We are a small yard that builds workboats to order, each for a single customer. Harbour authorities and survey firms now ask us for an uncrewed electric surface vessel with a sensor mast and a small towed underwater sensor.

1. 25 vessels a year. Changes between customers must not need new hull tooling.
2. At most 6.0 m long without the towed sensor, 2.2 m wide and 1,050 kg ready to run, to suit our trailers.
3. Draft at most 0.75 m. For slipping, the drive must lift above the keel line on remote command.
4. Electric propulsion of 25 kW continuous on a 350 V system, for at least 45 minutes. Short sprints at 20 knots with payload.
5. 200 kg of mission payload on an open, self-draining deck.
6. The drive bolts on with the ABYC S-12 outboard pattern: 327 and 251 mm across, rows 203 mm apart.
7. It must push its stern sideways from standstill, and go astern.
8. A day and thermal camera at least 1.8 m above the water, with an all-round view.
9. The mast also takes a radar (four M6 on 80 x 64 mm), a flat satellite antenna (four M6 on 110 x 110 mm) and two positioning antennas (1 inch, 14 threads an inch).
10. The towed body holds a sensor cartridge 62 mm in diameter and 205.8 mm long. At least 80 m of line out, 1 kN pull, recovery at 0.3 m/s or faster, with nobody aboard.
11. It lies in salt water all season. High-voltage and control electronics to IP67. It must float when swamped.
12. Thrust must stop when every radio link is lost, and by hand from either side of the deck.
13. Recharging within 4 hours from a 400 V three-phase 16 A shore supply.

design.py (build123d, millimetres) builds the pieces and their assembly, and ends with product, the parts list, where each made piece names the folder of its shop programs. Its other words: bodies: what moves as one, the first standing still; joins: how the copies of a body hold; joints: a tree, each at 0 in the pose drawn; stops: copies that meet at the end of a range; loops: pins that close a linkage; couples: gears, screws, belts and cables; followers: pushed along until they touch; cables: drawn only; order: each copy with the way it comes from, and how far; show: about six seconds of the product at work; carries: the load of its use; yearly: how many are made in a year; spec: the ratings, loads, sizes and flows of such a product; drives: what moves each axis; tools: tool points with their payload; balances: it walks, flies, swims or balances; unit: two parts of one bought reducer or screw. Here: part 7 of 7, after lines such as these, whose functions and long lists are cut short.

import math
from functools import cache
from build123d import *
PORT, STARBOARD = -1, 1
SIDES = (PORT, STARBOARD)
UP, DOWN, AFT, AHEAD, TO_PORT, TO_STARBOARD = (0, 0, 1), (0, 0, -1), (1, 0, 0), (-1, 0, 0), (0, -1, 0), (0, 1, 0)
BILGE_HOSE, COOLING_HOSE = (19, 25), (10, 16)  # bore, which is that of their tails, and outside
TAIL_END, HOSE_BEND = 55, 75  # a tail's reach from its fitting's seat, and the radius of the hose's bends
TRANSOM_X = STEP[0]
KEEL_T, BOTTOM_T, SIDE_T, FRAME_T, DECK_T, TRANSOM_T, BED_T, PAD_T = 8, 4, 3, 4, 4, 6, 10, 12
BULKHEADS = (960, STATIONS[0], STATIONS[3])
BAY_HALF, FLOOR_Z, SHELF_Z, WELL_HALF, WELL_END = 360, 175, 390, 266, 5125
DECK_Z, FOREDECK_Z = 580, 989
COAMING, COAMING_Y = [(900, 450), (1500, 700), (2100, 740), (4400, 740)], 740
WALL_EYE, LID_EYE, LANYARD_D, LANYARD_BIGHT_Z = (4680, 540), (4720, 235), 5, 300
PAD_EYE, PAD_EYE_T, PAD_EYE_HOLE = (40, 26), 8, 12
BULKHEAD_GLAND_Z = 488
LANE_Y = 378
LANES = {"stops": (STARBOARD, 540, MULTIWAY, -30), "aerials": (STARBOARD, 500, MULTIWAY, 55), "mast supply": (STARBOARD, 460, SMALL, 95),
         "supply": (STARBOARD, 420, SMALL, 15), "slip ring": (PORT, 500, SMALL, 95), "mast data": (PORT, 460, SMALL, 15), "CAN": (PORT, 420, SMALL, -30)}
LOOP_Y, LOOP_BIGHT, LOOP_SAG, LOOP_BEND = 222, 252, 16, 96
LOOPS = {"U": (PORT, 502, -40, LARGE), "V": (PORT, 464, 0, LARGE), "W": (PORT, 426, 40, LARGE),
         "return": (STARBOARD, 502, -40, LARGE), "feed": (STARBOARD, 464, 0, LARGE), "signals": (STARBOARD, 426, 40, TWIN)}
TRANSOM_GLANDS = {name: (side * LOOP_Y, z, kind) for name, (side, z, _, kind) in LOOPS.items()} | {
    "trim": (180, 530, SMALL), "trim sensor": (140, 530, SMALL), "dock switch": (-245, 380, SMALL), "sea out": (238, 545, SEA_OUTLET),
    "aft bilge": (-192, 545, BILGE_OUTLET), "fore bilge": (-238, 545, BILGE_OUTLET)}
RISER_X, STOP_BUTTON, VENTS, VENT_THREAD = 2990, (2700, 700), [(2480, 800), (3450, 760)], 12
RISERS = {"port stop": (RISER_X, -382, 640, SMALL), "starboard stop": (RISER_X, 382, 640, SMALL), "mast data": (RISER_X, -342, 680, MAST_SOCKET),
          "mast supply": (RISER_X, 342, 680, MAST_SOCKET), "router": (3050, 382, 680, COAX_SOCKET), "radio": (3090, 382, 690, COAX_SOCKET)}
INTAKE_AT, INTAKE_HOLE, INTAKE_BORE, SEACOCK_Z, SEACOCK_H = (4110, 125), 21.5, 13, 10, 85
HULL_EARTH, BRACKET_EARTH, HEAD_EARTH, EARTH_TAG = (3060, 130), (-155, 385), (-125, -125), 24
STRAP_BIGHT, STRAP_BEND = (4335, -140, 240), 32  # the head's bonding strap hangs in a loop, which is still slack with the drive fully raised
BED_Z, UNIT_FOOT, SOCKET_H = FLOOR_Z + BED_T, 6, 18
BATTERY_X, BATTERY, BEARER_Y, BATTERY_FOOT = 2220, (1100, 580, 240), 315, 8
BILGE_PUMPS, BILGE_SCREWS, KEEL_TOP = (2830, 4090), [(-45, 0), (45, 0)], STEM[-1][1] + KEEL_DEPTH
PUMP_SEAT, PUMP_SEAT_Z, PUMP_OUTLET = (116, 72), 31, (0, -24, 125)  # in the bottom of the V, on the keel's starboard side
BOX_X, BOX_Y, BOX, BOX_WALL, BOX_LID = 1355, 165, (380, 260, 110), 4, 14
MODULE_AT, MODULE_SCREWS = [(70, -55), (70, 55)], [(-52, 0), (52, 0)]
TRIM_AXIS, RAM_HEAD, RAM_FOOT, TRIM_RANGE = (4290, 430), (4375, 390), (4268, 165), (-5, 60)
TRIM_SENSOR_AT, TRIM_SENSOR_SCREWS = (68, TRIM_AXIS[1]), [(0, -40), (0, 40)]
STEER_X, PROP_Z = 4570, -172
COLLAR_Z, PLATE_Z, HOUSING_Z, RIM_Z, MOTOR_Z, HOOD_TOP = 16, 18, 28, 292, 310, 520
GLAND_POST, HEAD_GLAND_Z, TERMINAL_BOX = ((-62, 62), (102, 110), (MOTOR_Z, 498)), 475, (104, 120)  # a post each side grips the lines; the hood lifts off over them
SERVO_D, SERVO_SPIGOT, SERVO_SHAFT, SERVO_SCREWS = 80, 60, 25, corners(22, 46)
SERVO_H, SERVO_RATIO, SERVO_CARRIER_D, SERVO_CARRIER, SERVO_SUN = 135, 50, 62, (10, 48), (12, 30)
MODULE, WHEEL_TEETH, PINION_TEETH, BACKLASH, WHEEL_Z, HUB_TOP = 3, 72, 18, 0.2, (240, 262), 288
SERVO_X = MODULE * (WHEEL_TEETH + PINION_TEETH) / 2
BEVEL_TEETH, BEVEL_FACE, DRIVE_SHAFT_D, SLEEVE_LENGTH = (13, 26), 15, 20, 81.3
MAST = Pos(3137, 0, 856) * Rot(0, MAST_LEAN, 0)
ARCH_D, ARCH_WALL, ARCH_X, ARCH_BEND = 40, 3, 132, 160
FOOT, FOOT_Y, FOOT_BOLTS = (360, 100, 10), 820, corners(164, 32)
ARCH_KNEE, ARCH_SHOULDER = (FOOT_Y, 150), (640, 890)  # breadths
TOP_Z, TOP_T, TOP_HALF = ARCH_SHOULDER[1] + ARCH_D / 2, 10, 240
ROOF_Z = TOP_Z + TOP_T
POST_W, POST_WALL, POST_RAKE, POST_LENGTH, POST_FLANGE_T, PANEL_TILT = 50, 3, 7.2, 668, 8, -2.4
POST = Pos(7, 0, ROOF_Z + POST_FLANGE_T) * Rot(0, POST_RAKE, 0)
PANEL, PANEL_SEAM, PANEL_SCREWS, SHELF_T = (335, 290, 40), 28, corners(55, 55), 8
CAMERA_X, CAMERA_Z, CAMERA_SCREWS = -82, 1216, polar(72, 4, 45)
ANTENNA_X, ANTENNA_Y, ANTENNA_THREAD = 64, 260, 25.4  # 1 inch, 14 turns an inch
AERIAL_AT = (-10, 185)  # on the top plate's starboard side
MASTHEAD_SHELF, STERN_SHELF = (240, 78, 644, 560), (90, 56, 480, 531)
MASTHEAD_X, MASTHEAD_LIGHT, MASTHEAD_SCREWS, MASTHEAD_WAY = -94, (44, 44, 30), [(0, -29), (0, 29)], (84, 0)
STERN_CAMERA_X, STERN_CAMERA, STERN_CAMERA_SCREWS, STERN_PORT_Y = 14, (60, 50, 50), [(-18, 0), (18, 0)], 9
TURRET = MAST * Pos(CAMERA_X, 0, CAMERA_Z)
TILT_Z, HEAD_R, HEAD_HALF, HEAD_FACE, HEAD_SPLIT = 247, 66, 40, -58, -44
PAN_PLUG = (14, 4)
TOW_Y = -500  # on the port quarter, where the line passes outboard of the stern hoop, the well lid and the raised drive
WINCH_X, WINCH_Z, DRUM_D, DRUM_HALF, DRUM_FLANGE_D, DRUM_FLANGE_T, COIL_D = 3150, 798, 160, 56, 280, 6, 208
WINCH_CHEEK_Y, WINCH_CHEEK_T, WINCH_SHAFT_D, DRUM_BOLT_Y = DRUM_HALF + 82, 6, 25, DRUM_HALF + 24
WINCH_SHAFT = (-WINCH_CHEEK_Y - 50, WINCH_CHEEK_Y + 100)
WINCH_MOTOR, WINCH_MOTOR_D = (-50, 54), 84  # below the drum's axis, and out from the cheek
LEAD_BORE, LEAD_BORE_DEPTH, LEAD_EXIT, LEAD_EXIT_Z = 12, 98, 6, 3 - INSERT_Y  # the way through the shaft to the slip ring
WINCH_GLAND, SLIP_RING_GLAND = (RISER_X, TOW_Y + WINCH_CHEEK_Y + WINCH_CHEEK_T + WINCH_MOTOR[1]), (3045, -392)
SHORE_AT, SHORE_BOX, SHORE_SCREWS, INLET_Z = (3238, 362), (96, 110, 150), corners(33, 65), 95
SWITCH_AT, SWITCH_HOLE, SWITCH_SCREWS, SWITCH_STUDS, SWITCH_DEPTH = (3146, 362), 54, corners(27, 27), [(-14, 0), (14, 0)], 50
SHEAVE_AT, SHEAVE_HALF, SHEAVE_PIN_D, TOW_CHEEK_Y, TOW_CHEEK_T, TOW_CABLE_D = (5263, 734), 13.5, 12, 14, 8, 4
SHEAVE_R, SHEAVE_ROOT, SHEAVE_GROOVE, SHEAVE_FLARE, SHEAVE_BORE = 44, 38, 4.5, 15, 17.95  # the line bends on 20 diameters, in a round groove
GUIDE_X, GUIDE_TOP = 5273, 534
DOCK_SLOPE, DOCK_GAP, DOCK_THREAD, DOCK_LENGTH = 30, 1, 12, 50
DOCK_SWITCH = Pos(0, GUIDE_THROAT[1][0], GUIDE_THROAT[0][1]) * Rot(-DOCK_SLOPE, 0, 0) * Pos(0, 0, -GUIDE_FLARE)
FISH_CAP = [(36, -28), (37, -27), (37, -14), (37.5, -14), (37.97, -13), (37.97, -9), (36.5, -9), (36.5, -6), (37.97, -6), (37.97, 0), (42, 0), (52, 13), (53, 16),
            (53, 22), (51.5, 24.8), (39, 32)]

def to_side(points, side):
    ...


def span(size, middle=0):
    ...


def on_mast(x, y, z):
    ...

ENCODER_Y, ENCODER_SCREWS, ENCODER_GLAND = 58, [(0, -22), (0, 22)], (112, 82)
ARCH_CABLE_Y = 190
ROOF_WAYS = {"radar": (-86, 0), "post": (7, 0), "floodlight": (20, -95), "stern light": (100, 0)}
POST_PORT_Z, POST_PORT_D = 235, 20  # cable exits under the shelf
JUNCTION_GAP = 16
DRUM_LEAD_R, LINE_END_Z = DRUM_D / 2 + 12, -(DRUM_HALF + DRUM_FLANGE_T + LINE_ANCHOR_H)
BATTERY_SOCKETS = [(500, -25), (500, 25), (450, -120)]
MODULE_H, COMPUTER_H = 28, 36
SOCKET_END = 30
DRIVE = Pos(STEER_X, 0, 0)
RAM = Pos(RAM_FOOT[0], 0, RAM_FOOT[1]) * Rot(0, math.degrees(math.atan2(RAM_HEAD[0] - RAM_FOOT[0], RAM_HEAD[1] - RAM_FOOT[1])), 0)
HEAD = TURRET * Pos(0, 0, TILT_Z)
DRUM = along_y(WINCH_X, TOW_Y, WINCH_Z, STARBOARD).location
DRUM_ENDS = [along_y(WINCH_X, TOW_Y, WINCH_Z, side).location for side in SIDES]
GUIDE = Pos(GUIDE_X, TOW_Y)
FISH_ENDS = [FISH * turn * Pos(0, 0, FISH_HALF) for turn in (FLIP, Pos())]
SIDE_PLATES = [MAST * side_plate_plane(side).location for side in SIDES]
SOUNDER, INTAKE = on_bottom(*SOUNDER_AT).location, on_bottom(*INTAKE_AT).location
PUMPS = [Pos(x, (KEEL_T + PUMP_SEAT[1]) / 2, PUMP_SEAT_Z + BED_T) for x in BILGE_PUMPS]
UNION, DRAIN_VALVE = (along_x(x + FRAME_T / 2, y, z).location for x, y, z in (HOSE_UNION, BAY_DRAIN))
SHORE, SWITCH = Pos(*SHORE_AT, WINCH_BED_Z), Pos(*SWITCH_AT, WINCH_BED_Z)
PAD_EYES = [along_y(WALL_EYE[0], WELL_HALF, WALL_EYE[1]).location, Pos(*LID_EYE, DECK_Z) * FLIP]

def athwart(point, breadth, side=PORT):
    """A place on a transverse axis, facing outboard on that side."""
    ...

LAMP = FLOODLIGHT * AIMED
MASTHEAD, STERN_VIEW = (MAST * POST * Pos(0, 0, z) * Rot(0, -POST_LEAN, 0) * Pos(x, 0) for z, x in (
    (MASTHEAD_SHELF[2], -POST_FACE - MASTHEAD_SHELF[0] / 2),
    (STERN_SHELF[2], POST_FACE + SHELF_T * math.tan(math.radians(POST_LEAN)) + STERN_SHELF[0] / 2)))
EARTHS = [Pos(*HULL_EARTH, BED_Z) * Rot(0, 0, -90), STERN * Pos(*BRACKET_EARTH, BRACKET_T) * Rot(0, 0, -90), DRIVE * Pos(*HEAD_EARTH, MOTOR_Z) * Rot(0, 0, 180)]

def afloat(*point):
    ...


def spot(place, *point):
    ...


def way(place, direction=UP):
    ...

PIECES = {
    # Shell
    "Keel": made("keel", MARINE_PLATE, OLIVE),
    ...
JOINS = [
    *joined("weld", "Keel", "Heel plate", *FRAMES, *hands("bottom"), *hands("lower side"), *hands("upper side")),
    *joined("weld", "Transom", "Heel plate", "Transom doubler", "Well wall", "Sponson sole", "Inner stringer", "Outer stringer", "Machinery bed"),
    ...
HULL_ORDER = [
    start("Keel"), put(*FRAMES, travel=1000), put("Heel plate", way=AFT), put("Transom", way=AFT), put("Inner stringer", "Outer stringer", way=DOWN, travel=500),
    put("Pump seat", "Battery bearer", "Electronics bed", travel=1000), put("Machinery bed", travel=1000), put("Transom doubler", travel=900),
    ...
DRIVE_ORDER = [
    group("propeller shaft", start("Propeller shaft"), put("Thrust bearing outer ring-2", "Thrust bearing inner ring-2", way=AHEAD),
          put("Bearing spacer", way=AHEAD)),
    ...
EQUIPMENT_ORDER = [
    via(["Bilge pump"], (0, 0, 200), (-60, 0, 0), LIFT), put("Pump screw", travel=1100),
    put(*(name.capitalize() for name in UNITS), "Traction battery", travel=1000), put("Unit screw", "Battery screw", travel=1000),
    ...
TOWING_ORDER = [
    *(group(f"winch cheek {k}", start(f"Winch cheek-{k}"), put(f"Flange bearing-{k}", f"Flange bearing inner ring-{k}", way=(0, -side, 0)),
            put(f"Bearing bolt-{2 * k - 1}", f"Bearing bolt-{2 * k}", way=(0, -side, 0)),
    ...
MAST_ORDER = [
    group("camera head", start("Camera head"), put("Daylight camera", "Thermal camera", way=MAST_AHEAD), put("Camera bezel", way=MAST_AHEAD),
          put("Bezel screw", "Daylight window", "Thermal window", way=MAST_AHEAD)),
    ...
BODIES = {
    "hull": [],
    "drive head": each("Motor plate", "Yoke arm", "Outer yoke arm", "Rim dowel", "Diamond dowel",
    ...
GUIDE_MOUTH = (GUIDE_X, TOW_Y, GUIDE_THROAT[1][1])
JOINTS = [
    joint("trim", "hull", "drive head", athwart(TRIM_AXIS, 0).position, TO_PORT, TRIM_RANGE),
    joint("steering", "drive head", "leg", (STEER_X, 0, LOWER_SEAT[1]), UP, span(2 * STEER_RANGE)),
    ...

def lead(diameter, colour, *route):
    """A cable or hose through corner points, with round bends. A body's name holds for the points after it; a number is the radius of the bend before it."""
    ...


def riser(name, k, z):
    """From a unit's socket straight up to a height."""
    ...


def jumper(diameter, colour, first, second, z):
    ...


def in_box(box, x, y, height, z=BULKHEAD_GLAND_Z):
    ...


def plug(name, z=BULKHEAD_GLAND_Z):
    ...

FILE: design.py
def trunk(name, reach=56, out=0, up=0):
    """Out of an electronics box and aft along a lane, to this reach behind the aft bulkhead. out and up give its place in a bundle."""
    side, z, _, x = LANES[name]
    y, x = side * (LANE_Y + out), BOX_X + x - out
    return [(x, side * (BOX_Y + 100), BULKHEAD_GLAND_Z + up), (x, y, BULKHEAD_GLAND_Z + up), (BULKHEADS[1] - 45, y, z + up), (BULKHEADS[2] + reach, y, z + up)]


def through_transom(name, beyond=62):
    y, z, _ = TRANSOM_GLANDS[name]
    return [(TRANSOM_X - 85, y, z), (TRANSOM_X + beyond, y, z)]


def to_head(name, up=0, end=TERMINAL_BOX[1] / 2):
    """Through the transom, round a slack loop beside the head, and in through its gland post."""
    side, z, x, _ = LOOPS[name]
    at = lambda x, y, z: (x, side * y, z + up)
    return [at(TRANSOM_X - 75, LOOP_Y, z), at(TRANSOM_X + 50, LOOP_Y, z), LOOP_BEND, "drive head",
            at(STEER_X + x - 150, LOOP_BIGHT - 2, (z + HEAD_GLAND_Z) / 2 - LOOP_SAG), LOOP_BEND, at(STEER_X + x, LOOP_BIGHT, HEAD_GLAND_Z), LOOP_BEND,
            at(STEER_X + x, end, HEAD_GLAND_Z)]


def from_switch(k, z):
    stud_end = spot(SWITCH, *SWITCH_STUDS[k], -SWITCH_DEPTH)
    return [stud_end, (stud_end.X, stud_end.Y, z)]


def overboard(name):
    """To the tail of a skin fitting."""
    y, z, _ = TRANSOM_GLANDS[name]
    return [(TRANSOM_X - TAIL_END - 80, y, z), HOSE_BEND, (TRANSOM_X - TAIL_END, y, z)]


def between_boxes(y):
    """Out of the starboard electronics box's forward wall and into the port one's."""
    bight = BOX_X - 215 - y / 4
    return [(x, side * y, BULKHEAD_GLAND_Z) for x, side in ((BOX_X - 165, STARBOARD), (bight, STARBOARD), (bight, PORT), (BOX_X - 165, PORT))]


def on_deck(name, breadth=COAMING_Y - SOCKET_END, low=500):
    """Up through the deck and out to the coaming."""
    x, y, z, _ = RISERS[name]
    return [(x, y, low), (x, y, z), (x, math.copysign(breadth, y), z)]


def from_socket(name):
    """A mast lead's start, at its plug inside the side box."""
    return [on_deck(name, breadth)[-1] for breadth in (COAMING_Y + SOCKET_END, FOOT_Y)]


def to_aerial(name, shift):
    """A coaxial lead up the aft hoop; shift lays the two side by side."""
    x, y, z = ARCH_X - shift, ARCH_CABLE_Y + shift, ARCH_SHOULDER[1]
    foot, knee, shoulder, *rest = (on_mast(*p) for p in [(x, FOOT_Y, -150), (x, *ARCH_KNEE), (x, *ARCH_SHOULDER), (x, y, z), (70, y, z), (45, y, z - 30),
                                                         (AERIAL_AT[0], y, z - 30), (AERIAL_AT[0], y, TOP_Z - 18)])
    return [*from_socket(name), foot, knee, ARCH_BEND, shoulder, ARCH_BEND, *rest]


def up_mast(name, side):
    inside = [(-ARCH_X, *ARCH_KNEE), (-ARCH_X, *ARCH_SHOULDER), (-ARCH_X, ARCH_CABLE_Y - 2, ARCH_SHOULDER[1]), (-60, ARCH_CABLE_Y - 2, ARCH_SHOULDER[1]),
              (-60, 115, 878)]
    knee, shoulder, *rest = (on_mast(*p) for p in to_side(inside, side))
    return [*from_socket(name), knee, ARCH_BEND, shoulder, ARCH_BEND, *rest]


def up_post(x, y, z):
    return [on_mast(POST.position.X + x, y, TOP_Z - JUNCTION_GAP), spot(MAST * POST, x, y, 5), spot(MAST * POST, x, y, z)]


def from_battery(k):
    x, y = BATTERY_SOCKETS[k]
    return [(BATTERY_X + x, y, FLOOR_Z + PAD_T + BATTERY[2] + 8), (BATTERY_X + x, y, BULKHEAD_GLAND_Z), (BULKHEADS[2] + 90, y, BULKHEAD_GLAND_Z)]


def in_turret(*points):
    return [spot(TURRET, *point) for point in points]


def from_earth(k, beyond):
    return [spot(EARTHS[k], EARTH_TAG + reach, 0, 3.2) for reach in (0, beyond)]


def from_eye(k, *knot):
    """The lanyard hangs plumb from its knot."""
    top = spot(PAD_EYES[k], *knot)
    return [top, (top.X, top.Y, LANYARD_BIGHT_Z)]


def on_sheave(angle):
    """The tow line's point and heading, this far round from the sheave's top."""
    place = Pos(SHEAVE_AT[0], TOW_Y, SHEAVE_AT[1]) * Rot(0, angle, 0)
    return "hull", spot(place, 0, 0, SHEAVE_ROOT + SHEAVE_GROOVE / 2), way(place, AFT)


OVER_SEACOCK = spot(INTAKE, 0, 0, 150)
TOW_ROUTE = [("hull", (WINCH_X + 7, TOW_Y, WINCH_Z + (COIL_D + TOW_CABLE_D) / 2), on_sheave(3.5)[2]), *map(on_sheave, (3.5, 50, 97)),
             ("hull", (GUIDE_X + 1, TOW_Y, GUIDE_TOP - 16), (-0.08, 0, -1)), ("hull", GUIDE_MOUTH, DOWN),
             ("towed body", spot(FISH_ENDS[0], 0, 0, 62), AFT)]
# Supply rails
#   350 V, 125 A peak: traction battery -> contactor box -> a fuse for each branch: 160 A to the inverter on 35 mm2, 40 A to the charger on 6 mm2,
#   10 A to the converter on 2.5 mm2.
#   400 V three-phase, 16 A: charging inlet -> shore breaker in the same box (all poles, 30 mA, ISO 13297) -> charger. Its earth goes through the galvanic
#   isolator to a screw of its own on the hull, and a strap bonds the drive head to its bracket. Hull, bracket, drive head and leg each have their anodes.
#   24 V, 80 A: converter -> service battery -> 125 A fuse -> main switch on deck -> load centre, on a red and a black 35 mm2 core; the return is insulated
#   from the hull. From there 12 A to the stop board, which fuses mast, control box, router and radio. With the main switch off the contactors are open,
#   and only a two-core 10 A standby lead feeds the bilge pumps' channels. Every other 24 V lead carries both poles.
# Cooling
#   Glycol, filled under vacuum: tank -> pump -> charger -> inverter -> motor -> exchanger. Sea water: scoop -> seacock -> pump -> exchanger -> transom.
#   Hoses stand among the cables, without their clips
# Drivers and inputs
#   Propeller motor and resolver: inverter, by three phase leads and a signal lead through the transom.
#   Steering servo with its brake and encoder (20 A), trim ram (25 A) and trim sensor, winch motor with its brake and encoder (40 A),
#   pumps, echo sounder and dock switch: one load centre channel each, by a lead that also carries CAN.
#   Gimbal motors, cameras, radar, antennas and lights: junction unit, fed through the starboard arch leg, with Ethernet in the port leg.
#   The feed of the contactor coils and of the load centre's drive enable runs through both stop buttons, the radio stop, the link contacts
#   and two force-guided relays in series; any one of them ends thrust and closes the spring brakes. One relay latches out until it is armed again,
#   and the other needs the autopilot's watchdog pulses. The autopilot reads both back before it arms. The link contacts of radio and router lie in parallel:
#   the boat stops only when every link is lost, and is armed again over whichever comes back.
# Leads below deck are tied to frames and beds every 300; the ties are not drawn
# Links
#   Radio and router each have a coaxial lead up the aft hoop to the radio aerial. The radio has a serial lead to the autopilot, and the router
#   Ethernet to the switch, which reaches computer, satellite panel and sensors. All mast leads plug in behind the inspection ports.
CABLES = [
    {"d": TOW_CABLE_D, "finish": "grey rubber", "through": [[body, afloat(point), list(heading)] for body, point, heading in TOW_ROUTE]},
    *(lead(12, "orange", *from_battery(k), *riser("contactor box", k + 1, BULKHEAD_GLAND_Z)[::-1]) for k in (0, 1)),
    lead(5, "black", *from_battery(2), *riser("contactor box", 0, BULKHEAD_GLAND_Z)[::-1]),
    jumper(12, "orange", ("contactor box", 5), ("inverter", 1), 440), jumper(12, "orange", ("contactor box", 6), ("inverter", 2), 420),
    jumper(10, "orange", ("contactor box", 4), ("charger", 3), 400), jumper(8, "orange", ("contactor box", 7), ("converter", 0), 390),
    lead(14, "orange", (*SHORE_AT, DECK_Z + 1), (*SHORE_AT, 505), (3310, 200, 415), (3310, -120, 415), *riser("charger", 0, 415)[::-1]),
    jumper(12, "black", ("converter", 1), ("service battery", 2), 475), jumper(12, "red", ("converter", 2), ("service battery", 3), 470),
    lead(12, "red", *riser("service battery", 1, 495), *from_switch(1, 495)[::-1]), lead(12, "red", *from_switch(0, 440), *riser("load centre", 17, 440)[::-1]),
    jumper(12, "black", ("service battery", 0), ("load centre", 16), 460), jumper(7, "red", ("service battery", 4), ("load centre", 4), 540),
    jumper(5, "black", ("load centre", 14), ("charger", 1), 380), jumper(5, "black", ("load centre", 9), ("inverter", 0), 460),
    jumper(5, "yellow", ("contactor box", 8), ("load centre", 15), 375),
    lead(4, "green", (SHORE_AT[0] - 10, SHORE_AT[1], DECK_Z + 1), (SHORE_AT[0] - 10, SHORE_AT[1], 290), *riser("galvanic isolator", 1, 290)[::-1]),
    lead(4, "green", *riser("galvanic isolator", 0, 290), spot(EARTHS[0], EARTH_TAG + 30, 0, 290 - BED_Z), *from_earth(0, 30)[::-1]),
    lead(4, "green", *from_earth(1, 121), STRAP_BEND, STRAP_BIGHT, STRAP_BEND, "drive head", from_earth(2, 70)[1], STRAP_BEND, from_earth(2, 70)[0]),
    lead(4, "black", "drive head", *(spot(DRIVE, *p) for p in ((14, ENCODER_Y, 273), (70, ENCODER_Y, 273), (*ENCODER_GLAND, 273), (*ENCODER_GLAND, 370),
            (SERVO_X, 60, 370), (SERVO_X, SERVO_D / 2, 370)))),
    jumper(6, "black", ("load centre", 13), ("coolant pump", 2), 540), jumper(6, "black", ("load centre", 12), ("sea pump", 2), 550),
    *(lead(12, "orange", *riser("inverter", k, z), *to_head(name)) for k, name, z in ((4, "U", 450), (5, "V", 430), (6, "W", 365))),
    lead(7, "black", *riser("inverter", 7, 375), (TRANSOM_X - 60, -100, 405), *to_head("signals", -4)),
    lead(COOLING_HOSE[1], "blue", *riser("inverter", 8, 410), (TRANSOM_X - 70, -50, 450), *to_head("feed")),
    lead(COOLING_HOSE[1], "blue", *riser("exchanger", 3, 400), *to_head("return")),
    lead(8, "black", *riser("load centre", 11, 525), (3700, 90, 525), (3900, 130, 500), *to_head("signals", 4, 70), (STEER_X + SERVO_X, 16, HEAD_GLAND_Z + 4),
         (STEER_X + SERVO_X, 16, MOTOR_Z + SERVO_H)),
    lead(8, "black", *riser("load centre", 2, 482), *through_transom("trim"), (TRANSOM_X + 90, 185, 380), "ram barrel", spot(RAM, 0, 150, 115),
         spot(RAM, 0, 88, 115)),

    lead(5, "black", *riser("load centre", 5, 500), *through_transom("trim sensor"), (TRANSOM_X + 31, TRIM_SENSOR_AT[0], 495),
         (TRANSOM_X + 31, TRIM_SENSOR_AT[0], TRIM_SENSOR_AT[1] + 20)),
    jumper(COOLING_HOSE[1], "blue", ("exchanger", 0), ("coolant tank", 0), 490), jumper(COOLING_HOSE[1], "blue", ("coolant tank", 1), ("coolant pump", 1), 470),
    jumper(COOLING_HOSE[1], "blue", ("coolant pump", 0), ("charger", 4), 450), jumper(COOLING_HOSE[1], "blue", ("charger", 2), ("inverter", 3), 410),
    jumper(COOLING_HOSE[1], "grey", ("sea pump", 0), ("exchanger", 1), 370), lead(COOLING_HOSE[1], "grey", *riser("exchanger", 2, 450), *overboard("sea out")),
    lead(COOLING_HOSE[1], "grey", spot(INTAKE, 0, 0, SEACOCK_Z + SEACOCK_H), OVER_SEACOCK, (OVER_SEACOCK.X, OVER_SEACOCK.Y, 365), *riser("sea pump", 1, 365)[::-1]),
    lead(BILGE_HOSE[1], "white", spot(PUMPS[1], *PUMP_OUTLET), spot(PUMPS[1], *PUMP_OUTLET[:2], 515), HOSE_BEND, *overboard("aft bilge")),
    lead(BILGE_HOSE[1], "white", spot(PUMPS[0], *PUMP_OUTLET), spot(PUMPS[0], *PUMP_OUTLET[:2], 205), HOSE_BEND, spot(UNION, 0, -164, -131), HOSE_BEND,
         spot(UNION, 0, 0, -131), HOSE_BEND, spot(UNION, 0, 0, -TAIL_END)),
    lead(BILGE_HOSE[1], "white", spot(UNION, 0, 0, TAIL_END), spot(UNION, 0, 0, 900), *overboard("fore bilge")),
    lead(5, "black", spot(PUMPS[1], 0, 10, 106), spot(PUMPS[1], 0, 10, 519), *riser("load centre", 10, 560)[::-1]),
    lead(5, "black", spot(PUMPS[0], 0, 10, 106), spot(PUMPS[0], 0, 10, 260), (BILGE_PUMPS[0], 120, BULKHEAD_GLAND_Z), (BULKHEADS[2] + 72, 120, BULKHEAD_GLAND_Z),
         *riser("load centre", 8, 400)[::-1]),
    lead(5, "black", spot(SOUNDER, 0, 0, 60 - BOTTOM_T), spot(SOUNDER, 0, 0, 260), *riser("load centre", 6, 330)[::-1]),
    lead(12, "black", *riser("load centre", 1, 450), (*WINCH_GLAND, 450), (*WINCH_GLAND, WINCH_Z + WINCH_MOTOR[0] - WINCH_MOTOR_D / 2)),
    lead(5, "black", *riser("load centre", 7, 515), (3800, -240, 500), (3950, -265, 350), (4090, -265, 350), *through_transom("dock switch"),
         *((x, 5 - WELL_HALF, z) for x, z in ((4400, 380), (4640, 380), (4750, 455), (4850, 455))), (5200, -400, 465),
         *(spot(GUIDE * DOCK_SWITCH, 0, 0, DOCK_LENGTH + more) for more in (30, 0))),
    lead(7, "red", *plug("supply"), *trunk("supply"), (2972, 0, 400), *riser("load centre", 3, 400)[::-1]),
    lead(5, "yellow", *plug("contactors", 476), *trunk("stops", 70, 1.5, -2.6), *riser("contactor box", 3, 500)[::-1]),
    *(lead(5, "yellow", *plug(name, z), *route, *on_deck(name, FOOT_Y, LANES["stops"][1]), (STOP_BUTTON[0], side * FOOT_Y, STOP_BUTTON[1]),
           (STOP_BUTTON[0], side * (COAMING_Y + 40), STOP_BUTTON[1]))
      for name, z, side, route in (("port stop", 484, PORT, [*trunk("stops", 48, -3), (BULKHEADS[2] + 48, -345, LANES["stops"][1])]),
                                   ("starboard stop", 494, STARBOARD, trunk("stops", 34, 1.5, 2.6)))),
    lead(8, "black", *plug("mast", 470), *trunk("mast supply", 50), *on_deck("mast supply")), lead(8, "black", *up_mast("mast supply", STARBOARD)),
    lead(8, "blue", *in_box(0, 90, -75, MODULE_H), *trunk("mast data", 50), *on_deck("mast data")), lead(8, "blue", *up_mast("mast data", PORT)),
    *(cable for name, (_, y), shift in zip(("router", "radio"), MODULE_AT, span(5.2))
      for cable in (lead(5, "black", *in_box(1, 100, y, MODULE_H), *trunk("aerials", up=-shift), *on_deck(name, low=LANES["aerials"][1] - shift)),
                    lead(5, "black", *to_aerial(name, shift)))),
    lead(6, "blue", *in_box(0, 102, -35, MODULE_H), *trunk("slip ring"), (*SLIP_RING_GLAND, 500), (*SLIP_RING_GLAND, 645), (SLIP_RING_GLAND[0], TOW_Y - 95, 645),
         *(spot(DRUM_ENDS[0], 0, z, y) for z, y in ((-115, 95), (-115, WINCH_CHEEK_Y + 47), (-34, WINCH_CHEEK_Y + 47)))),
    lead(5, "black", *in_box(0, 90, 70, MODULE_H), *trunk("CAN"), *riser("load centre", 0, 320)[::-1]),
    lead(6, "black", *plug("computer"), *between_boxes(BOX_Y)[:-1], *in_box(0, -40, 0, COMPUTER_H)[::-1]),
    lead(4, "black", *plug("network"), *between_boxes(247), *in_box(0, 65, -65, MODULE_H)[::-1]),
    lead(5, "yellow", *plug("autopilot"), *between_boxes(83), *in_box(0, 65, 65, MODULE_H)[::-1]),
    lead(5, "blue", *in_box(1, 65, -35, MODULE_H), *between_boxes(253), *in_box(0, 65, -80, MODULE_H)[::-1]),  # router to switch
    lead(4, "grey", *in_box(1, 65, 35, MODULE_H), *between_boxes(77), *in_box(0, 65, 80, MODULE_H)[::-1]),  # radio to autopilot
    *(lead(4, "blue", *in_box(0, -40, y, COMPUTER_H, 478), *in_box(0, 40, y, MODULE_H, 478)[::-1]) for _, y in MODULE_AT),
    *(lead(4, "black", *plug(name, 470), *in_box(1, 40, y, MODULE_H, 470)[::-1]) for name, (_, y) in zip(("router", "radio"), MODULE_AT)),
    lead(4, "yellow", *plug("link", 462), *in_box(1, 30, -30, MODULE_H, 464)[::-1]),  # the router's link contact
    *(lead(6, "black", on_mast(*ROOF_WAYS[name], TOP_Z - JUNCTION_GAP), on_mast(*ROOF_WAYS[name], ROOF_Z)) for name in ("radar", "stern light")),
    lead(5, "black", on_mast(*ROOF_WAYS["floodlight"], TOP_Z - JUNCTION_GAP), on_mast(*ROOF_WAYS["floodlight"], 960), spot(LAMP, 120, 0, 10), spot(LAMP, 88, 0, 10)),
    *(lead(4, "black", *(on_mast(*p) for p in to_side([(85, 115, 872), (85, 160, 872), (106, 240, 872), (106, 615, 872)], side)), spot(plate, -side * 106, 90, -20),
           spot(plate, 0, 0, -22), spot(plate, 0, 0, 1.5))
      for side, plate in zip(SIDES, SIDE_PLATES)),
    lead(6, "black", *up_post(8, 0, POST_LENGTH + 5.3)),
    lead(4, "black", *up_post(-8, -12, 300), *(spot(MAST * POST, x, 0, z) for x, z in ((-8, 400), (-8, MASTHEAD_SHELF[3]), (-45, MASTHEAD_SHELF[3]))),
         *(spot(MASTHEAD, x, 0, SHELF_T + 14) for x in (MASTHEAD_WAY[0], MASTHEAD_X + MASTHEAD_LIGHT[0] / 2))),
    lead(5, "black", *up_post(8, STERN_PORT_Y, STERN_SHELF[3]), spot(STERN_VIEW, STERN_CAMERA_X - STERN_CAMERA[0] / 2, STERN_PORT_Y, 40.6)),
    *(lead(5, "black", *up_post(0, side * 8, POST_PORT_Z - 30), spot(MAST * POST, 0, side * 120, POST_PORT_Z - 30),
           on_mast(ANTENNA_X, side * ANTENNA_Y, CAMERA_Z - 45), on_mast(ANTENNA_X, side * ANTENNA_Y, CAMERA_Z - 18)) for side in SIDES),
    lead(6, "black", *up_post(-6, -2.5, POST_PORT_Z), spot(MAST * POST, -60, -2.5, POST_PORT_Z), *in_turret((0, 0, -34), (0, 0, 0))),
    lead(4, "black", *up_post(-7, 3.2, POST_PORT_Z), spot(MAST * POST, -60, 3.2, POST_PORT_Z), *in_turret((*PAN_PLUG, -36), (*PAN_PLUG, 8))),
    *(lead(3, "black", "turret", *in_turret((0, side * 3, 40), (0, side * 3, 80), (-2, side * 56, 150), (-2, side * 66.2, 200), (-2, side * 65.5, TILT_Z - 20)))
      for side in SIDES),
    lead(2, "grey", "turret", *in_turret((3, 0, 40), (3, 0, 90), (2, 62, 170), (2, 67.5, 205), (0, 67.5, TILT_Z)), "camera", *in_turret((0, 22, TILT_Z))),
    lead(2, "grey", "camera", *in_turret((-5.9, 0, TILT_Z + 22), (10, 0, TILT_Z + 22), (10, 0, TILT_Z + 7))),
    lead(3, "grey", "drum", *(spot(DRUM, 0, y, z) for y, z in ((0, WINCH_SHAFT[0]), (0, LEAD_EXIT_Z), (DRUM_LEAD_R, LEAD_EXIT_Z), (DRUM_LEAD_R, LINE_END_Z)))),
    *(lead(4, "grey", "towed body", spot(end, 0, 0, 16), spot(end, 0, 0, FISH_CAP[0][1])) for end in FISH_ENDS),
    lead(LANYARD_D, "white", *from_eye(0, 0, -PAD_EYE_T / 2, PAD_EYE[1] - 4), "lid", *from_eye(1, 0, 0, PAD_EYE[1])[::-1]),
]

product = {
    "name": "Uncrewed surface vessel with sensor mast",
    "yearly": 25,
    "pieces": PIECES,
    "bodies": BODIES,
    "joins": JOINS,
    "joints": JOINTS,
    "loops": [{"between": ["ram rod", "drive head"], "at": afloat(athwart(RAM_HEAD, 0).position), "axis": TO_STARBOARD}],
    "couples": [{"follows": "servo", "drive": "steering", "ratio": -WHEEL_TEETH / PINION_TEETH, "between": ["Steering pinion-1", "Steering gear-1"]},
                {"follows": "servo motor", "drive": "servo", "ratio": SERVO_RATIO, "between": ["Servo rotor-1", "Servo output-1"], "unit": True},
                {"follows": "motor", "drive": "propeller", "ratio": -BEVEL_TEETH[1] / BEVEL_TEETH[0], "between": ["Bevel pinion-1", "Crown gear-1"]},
                {"follows": "tow", "drive": "winch", "ratio": math.radians(COIL_D / 2), "drum": "Cable coil-1"}],
    "followers": [{"joint": "lid", "between": ["Well lid-1", "Motor hood-1"], "toward": -1}],
    "stops": [{"joint": "lid", "at": 0, "between": ["Well lid-1", "Deck-1"]}],
    "drives": [{"joint": "trim", "by": ["Ram barrel-1", "Ram rod-1"], "rated": 2200, "peak": 2250, "speed": 4, "brake": True},
               {"joint": "steering", "by": ["Steering servo-1", "Servo rotor-1"], "rated": 400, "peak": 600, "speed": 45, "brake": True},
               {"joint": "propeller", "by": ["Motor stator-1", "Motor rotor-1"], "rated": 80, "peak": 127, "speed": 17400, "with": "steering"},  # after 3 % loss in the bevel pair
               {"joint": "pan", "by": ["Pan stator-1", "Pan rotor-1"], "rated": 1.2, "peak": 2, "speed": 60},
               {"joint": "tilt", "by": ["Tilt stator-1", "Tilt rotor-1"], "rated": 1, "peak": 1.6, "speed": 60},  # both motors together
               {"joint": "winch", "by": ["Winch gearmotor-1", "Winch worm wheel-1"], "rated": 105, "peak": 150, "speed": 240, "brake": True}],
    "tools": [{"on": "Camera bezel-1", "at": afloat(spot(HEAD, HEAD_FACE, 0, 0)), "payload_kg": 0}],
    "balances": True,  # it floats, with the waterline 300 above the keel
    "cables": CABLES,
    "order": HULL_ORDER + DRIVE_ORDER + EQUIPMENT_ORDER + TOWING_ORDER + MAST_ORDER,
    "show": [{"move": {"propeller": -720, "steering": 50, "pan": 70, "tilt": 25}, "seconds": 1.5},
             {"move": {"propeller": -1440, "steering": -50, "pan": -70, "tilt": -20}, "seconds": 2},
             {"move": {"propeller": -1800, "steering": 0, "pan": 150, "tilt": -30, "winch": -270, "sheave": -700}, "seconds": 1.5},
             {"move": {"trim": 22, "pan": 0, "tilt": 0}, "seconds": 1},
             {"move": {"trim": 0, "propeller": -2160, "winch": 0, "sheave": 0}, "seconds": 1.5}],
    "carries": [{"on": ["Deck-1"], "newtons": 2000}],
    "spec": {"grams": 910000,
             "size": [6340, 1980, 2920], "volts": 350, "watts": 25000, "ip": 67,
             "flows": [{"of": "water", "bar": 0.5, "in": afloat(spot(INTAKE, 0, 0, -BOTTOM_T)), "out": afloat(spot(INTAKE, 0, 0, SEACOCK_Z + SEACOCK_H - 2)), "bore": 7},
                       {"of": "water", "bar": 0.3, "in": afloat(spot(UNION, 0, 0, 2 - TAIL_END)), "out": afloat(spot(UNION, 0, 0, TAIL_END - 2)), "bore": 15}],
             "loads": [{"on": "Propeller-1", "newtons": 3000, "way": AHEAD}, {"on": "Propeller-1", "newtons": 3000, "way": AFT},
                       {"on": "Sheave-1", "newtons": 1400, "way": [-0.7, 0, -0.7]},
                       {"on": "Cable guide-1", "newtons": 1000, "way": AFT},
                       {"on": "Leg-1", "newtons": 3000, "way": TO_STARBOARD, "at": afloat(STEER_X, 0, PROP_Z)}]},  # the thrust at full lock
}
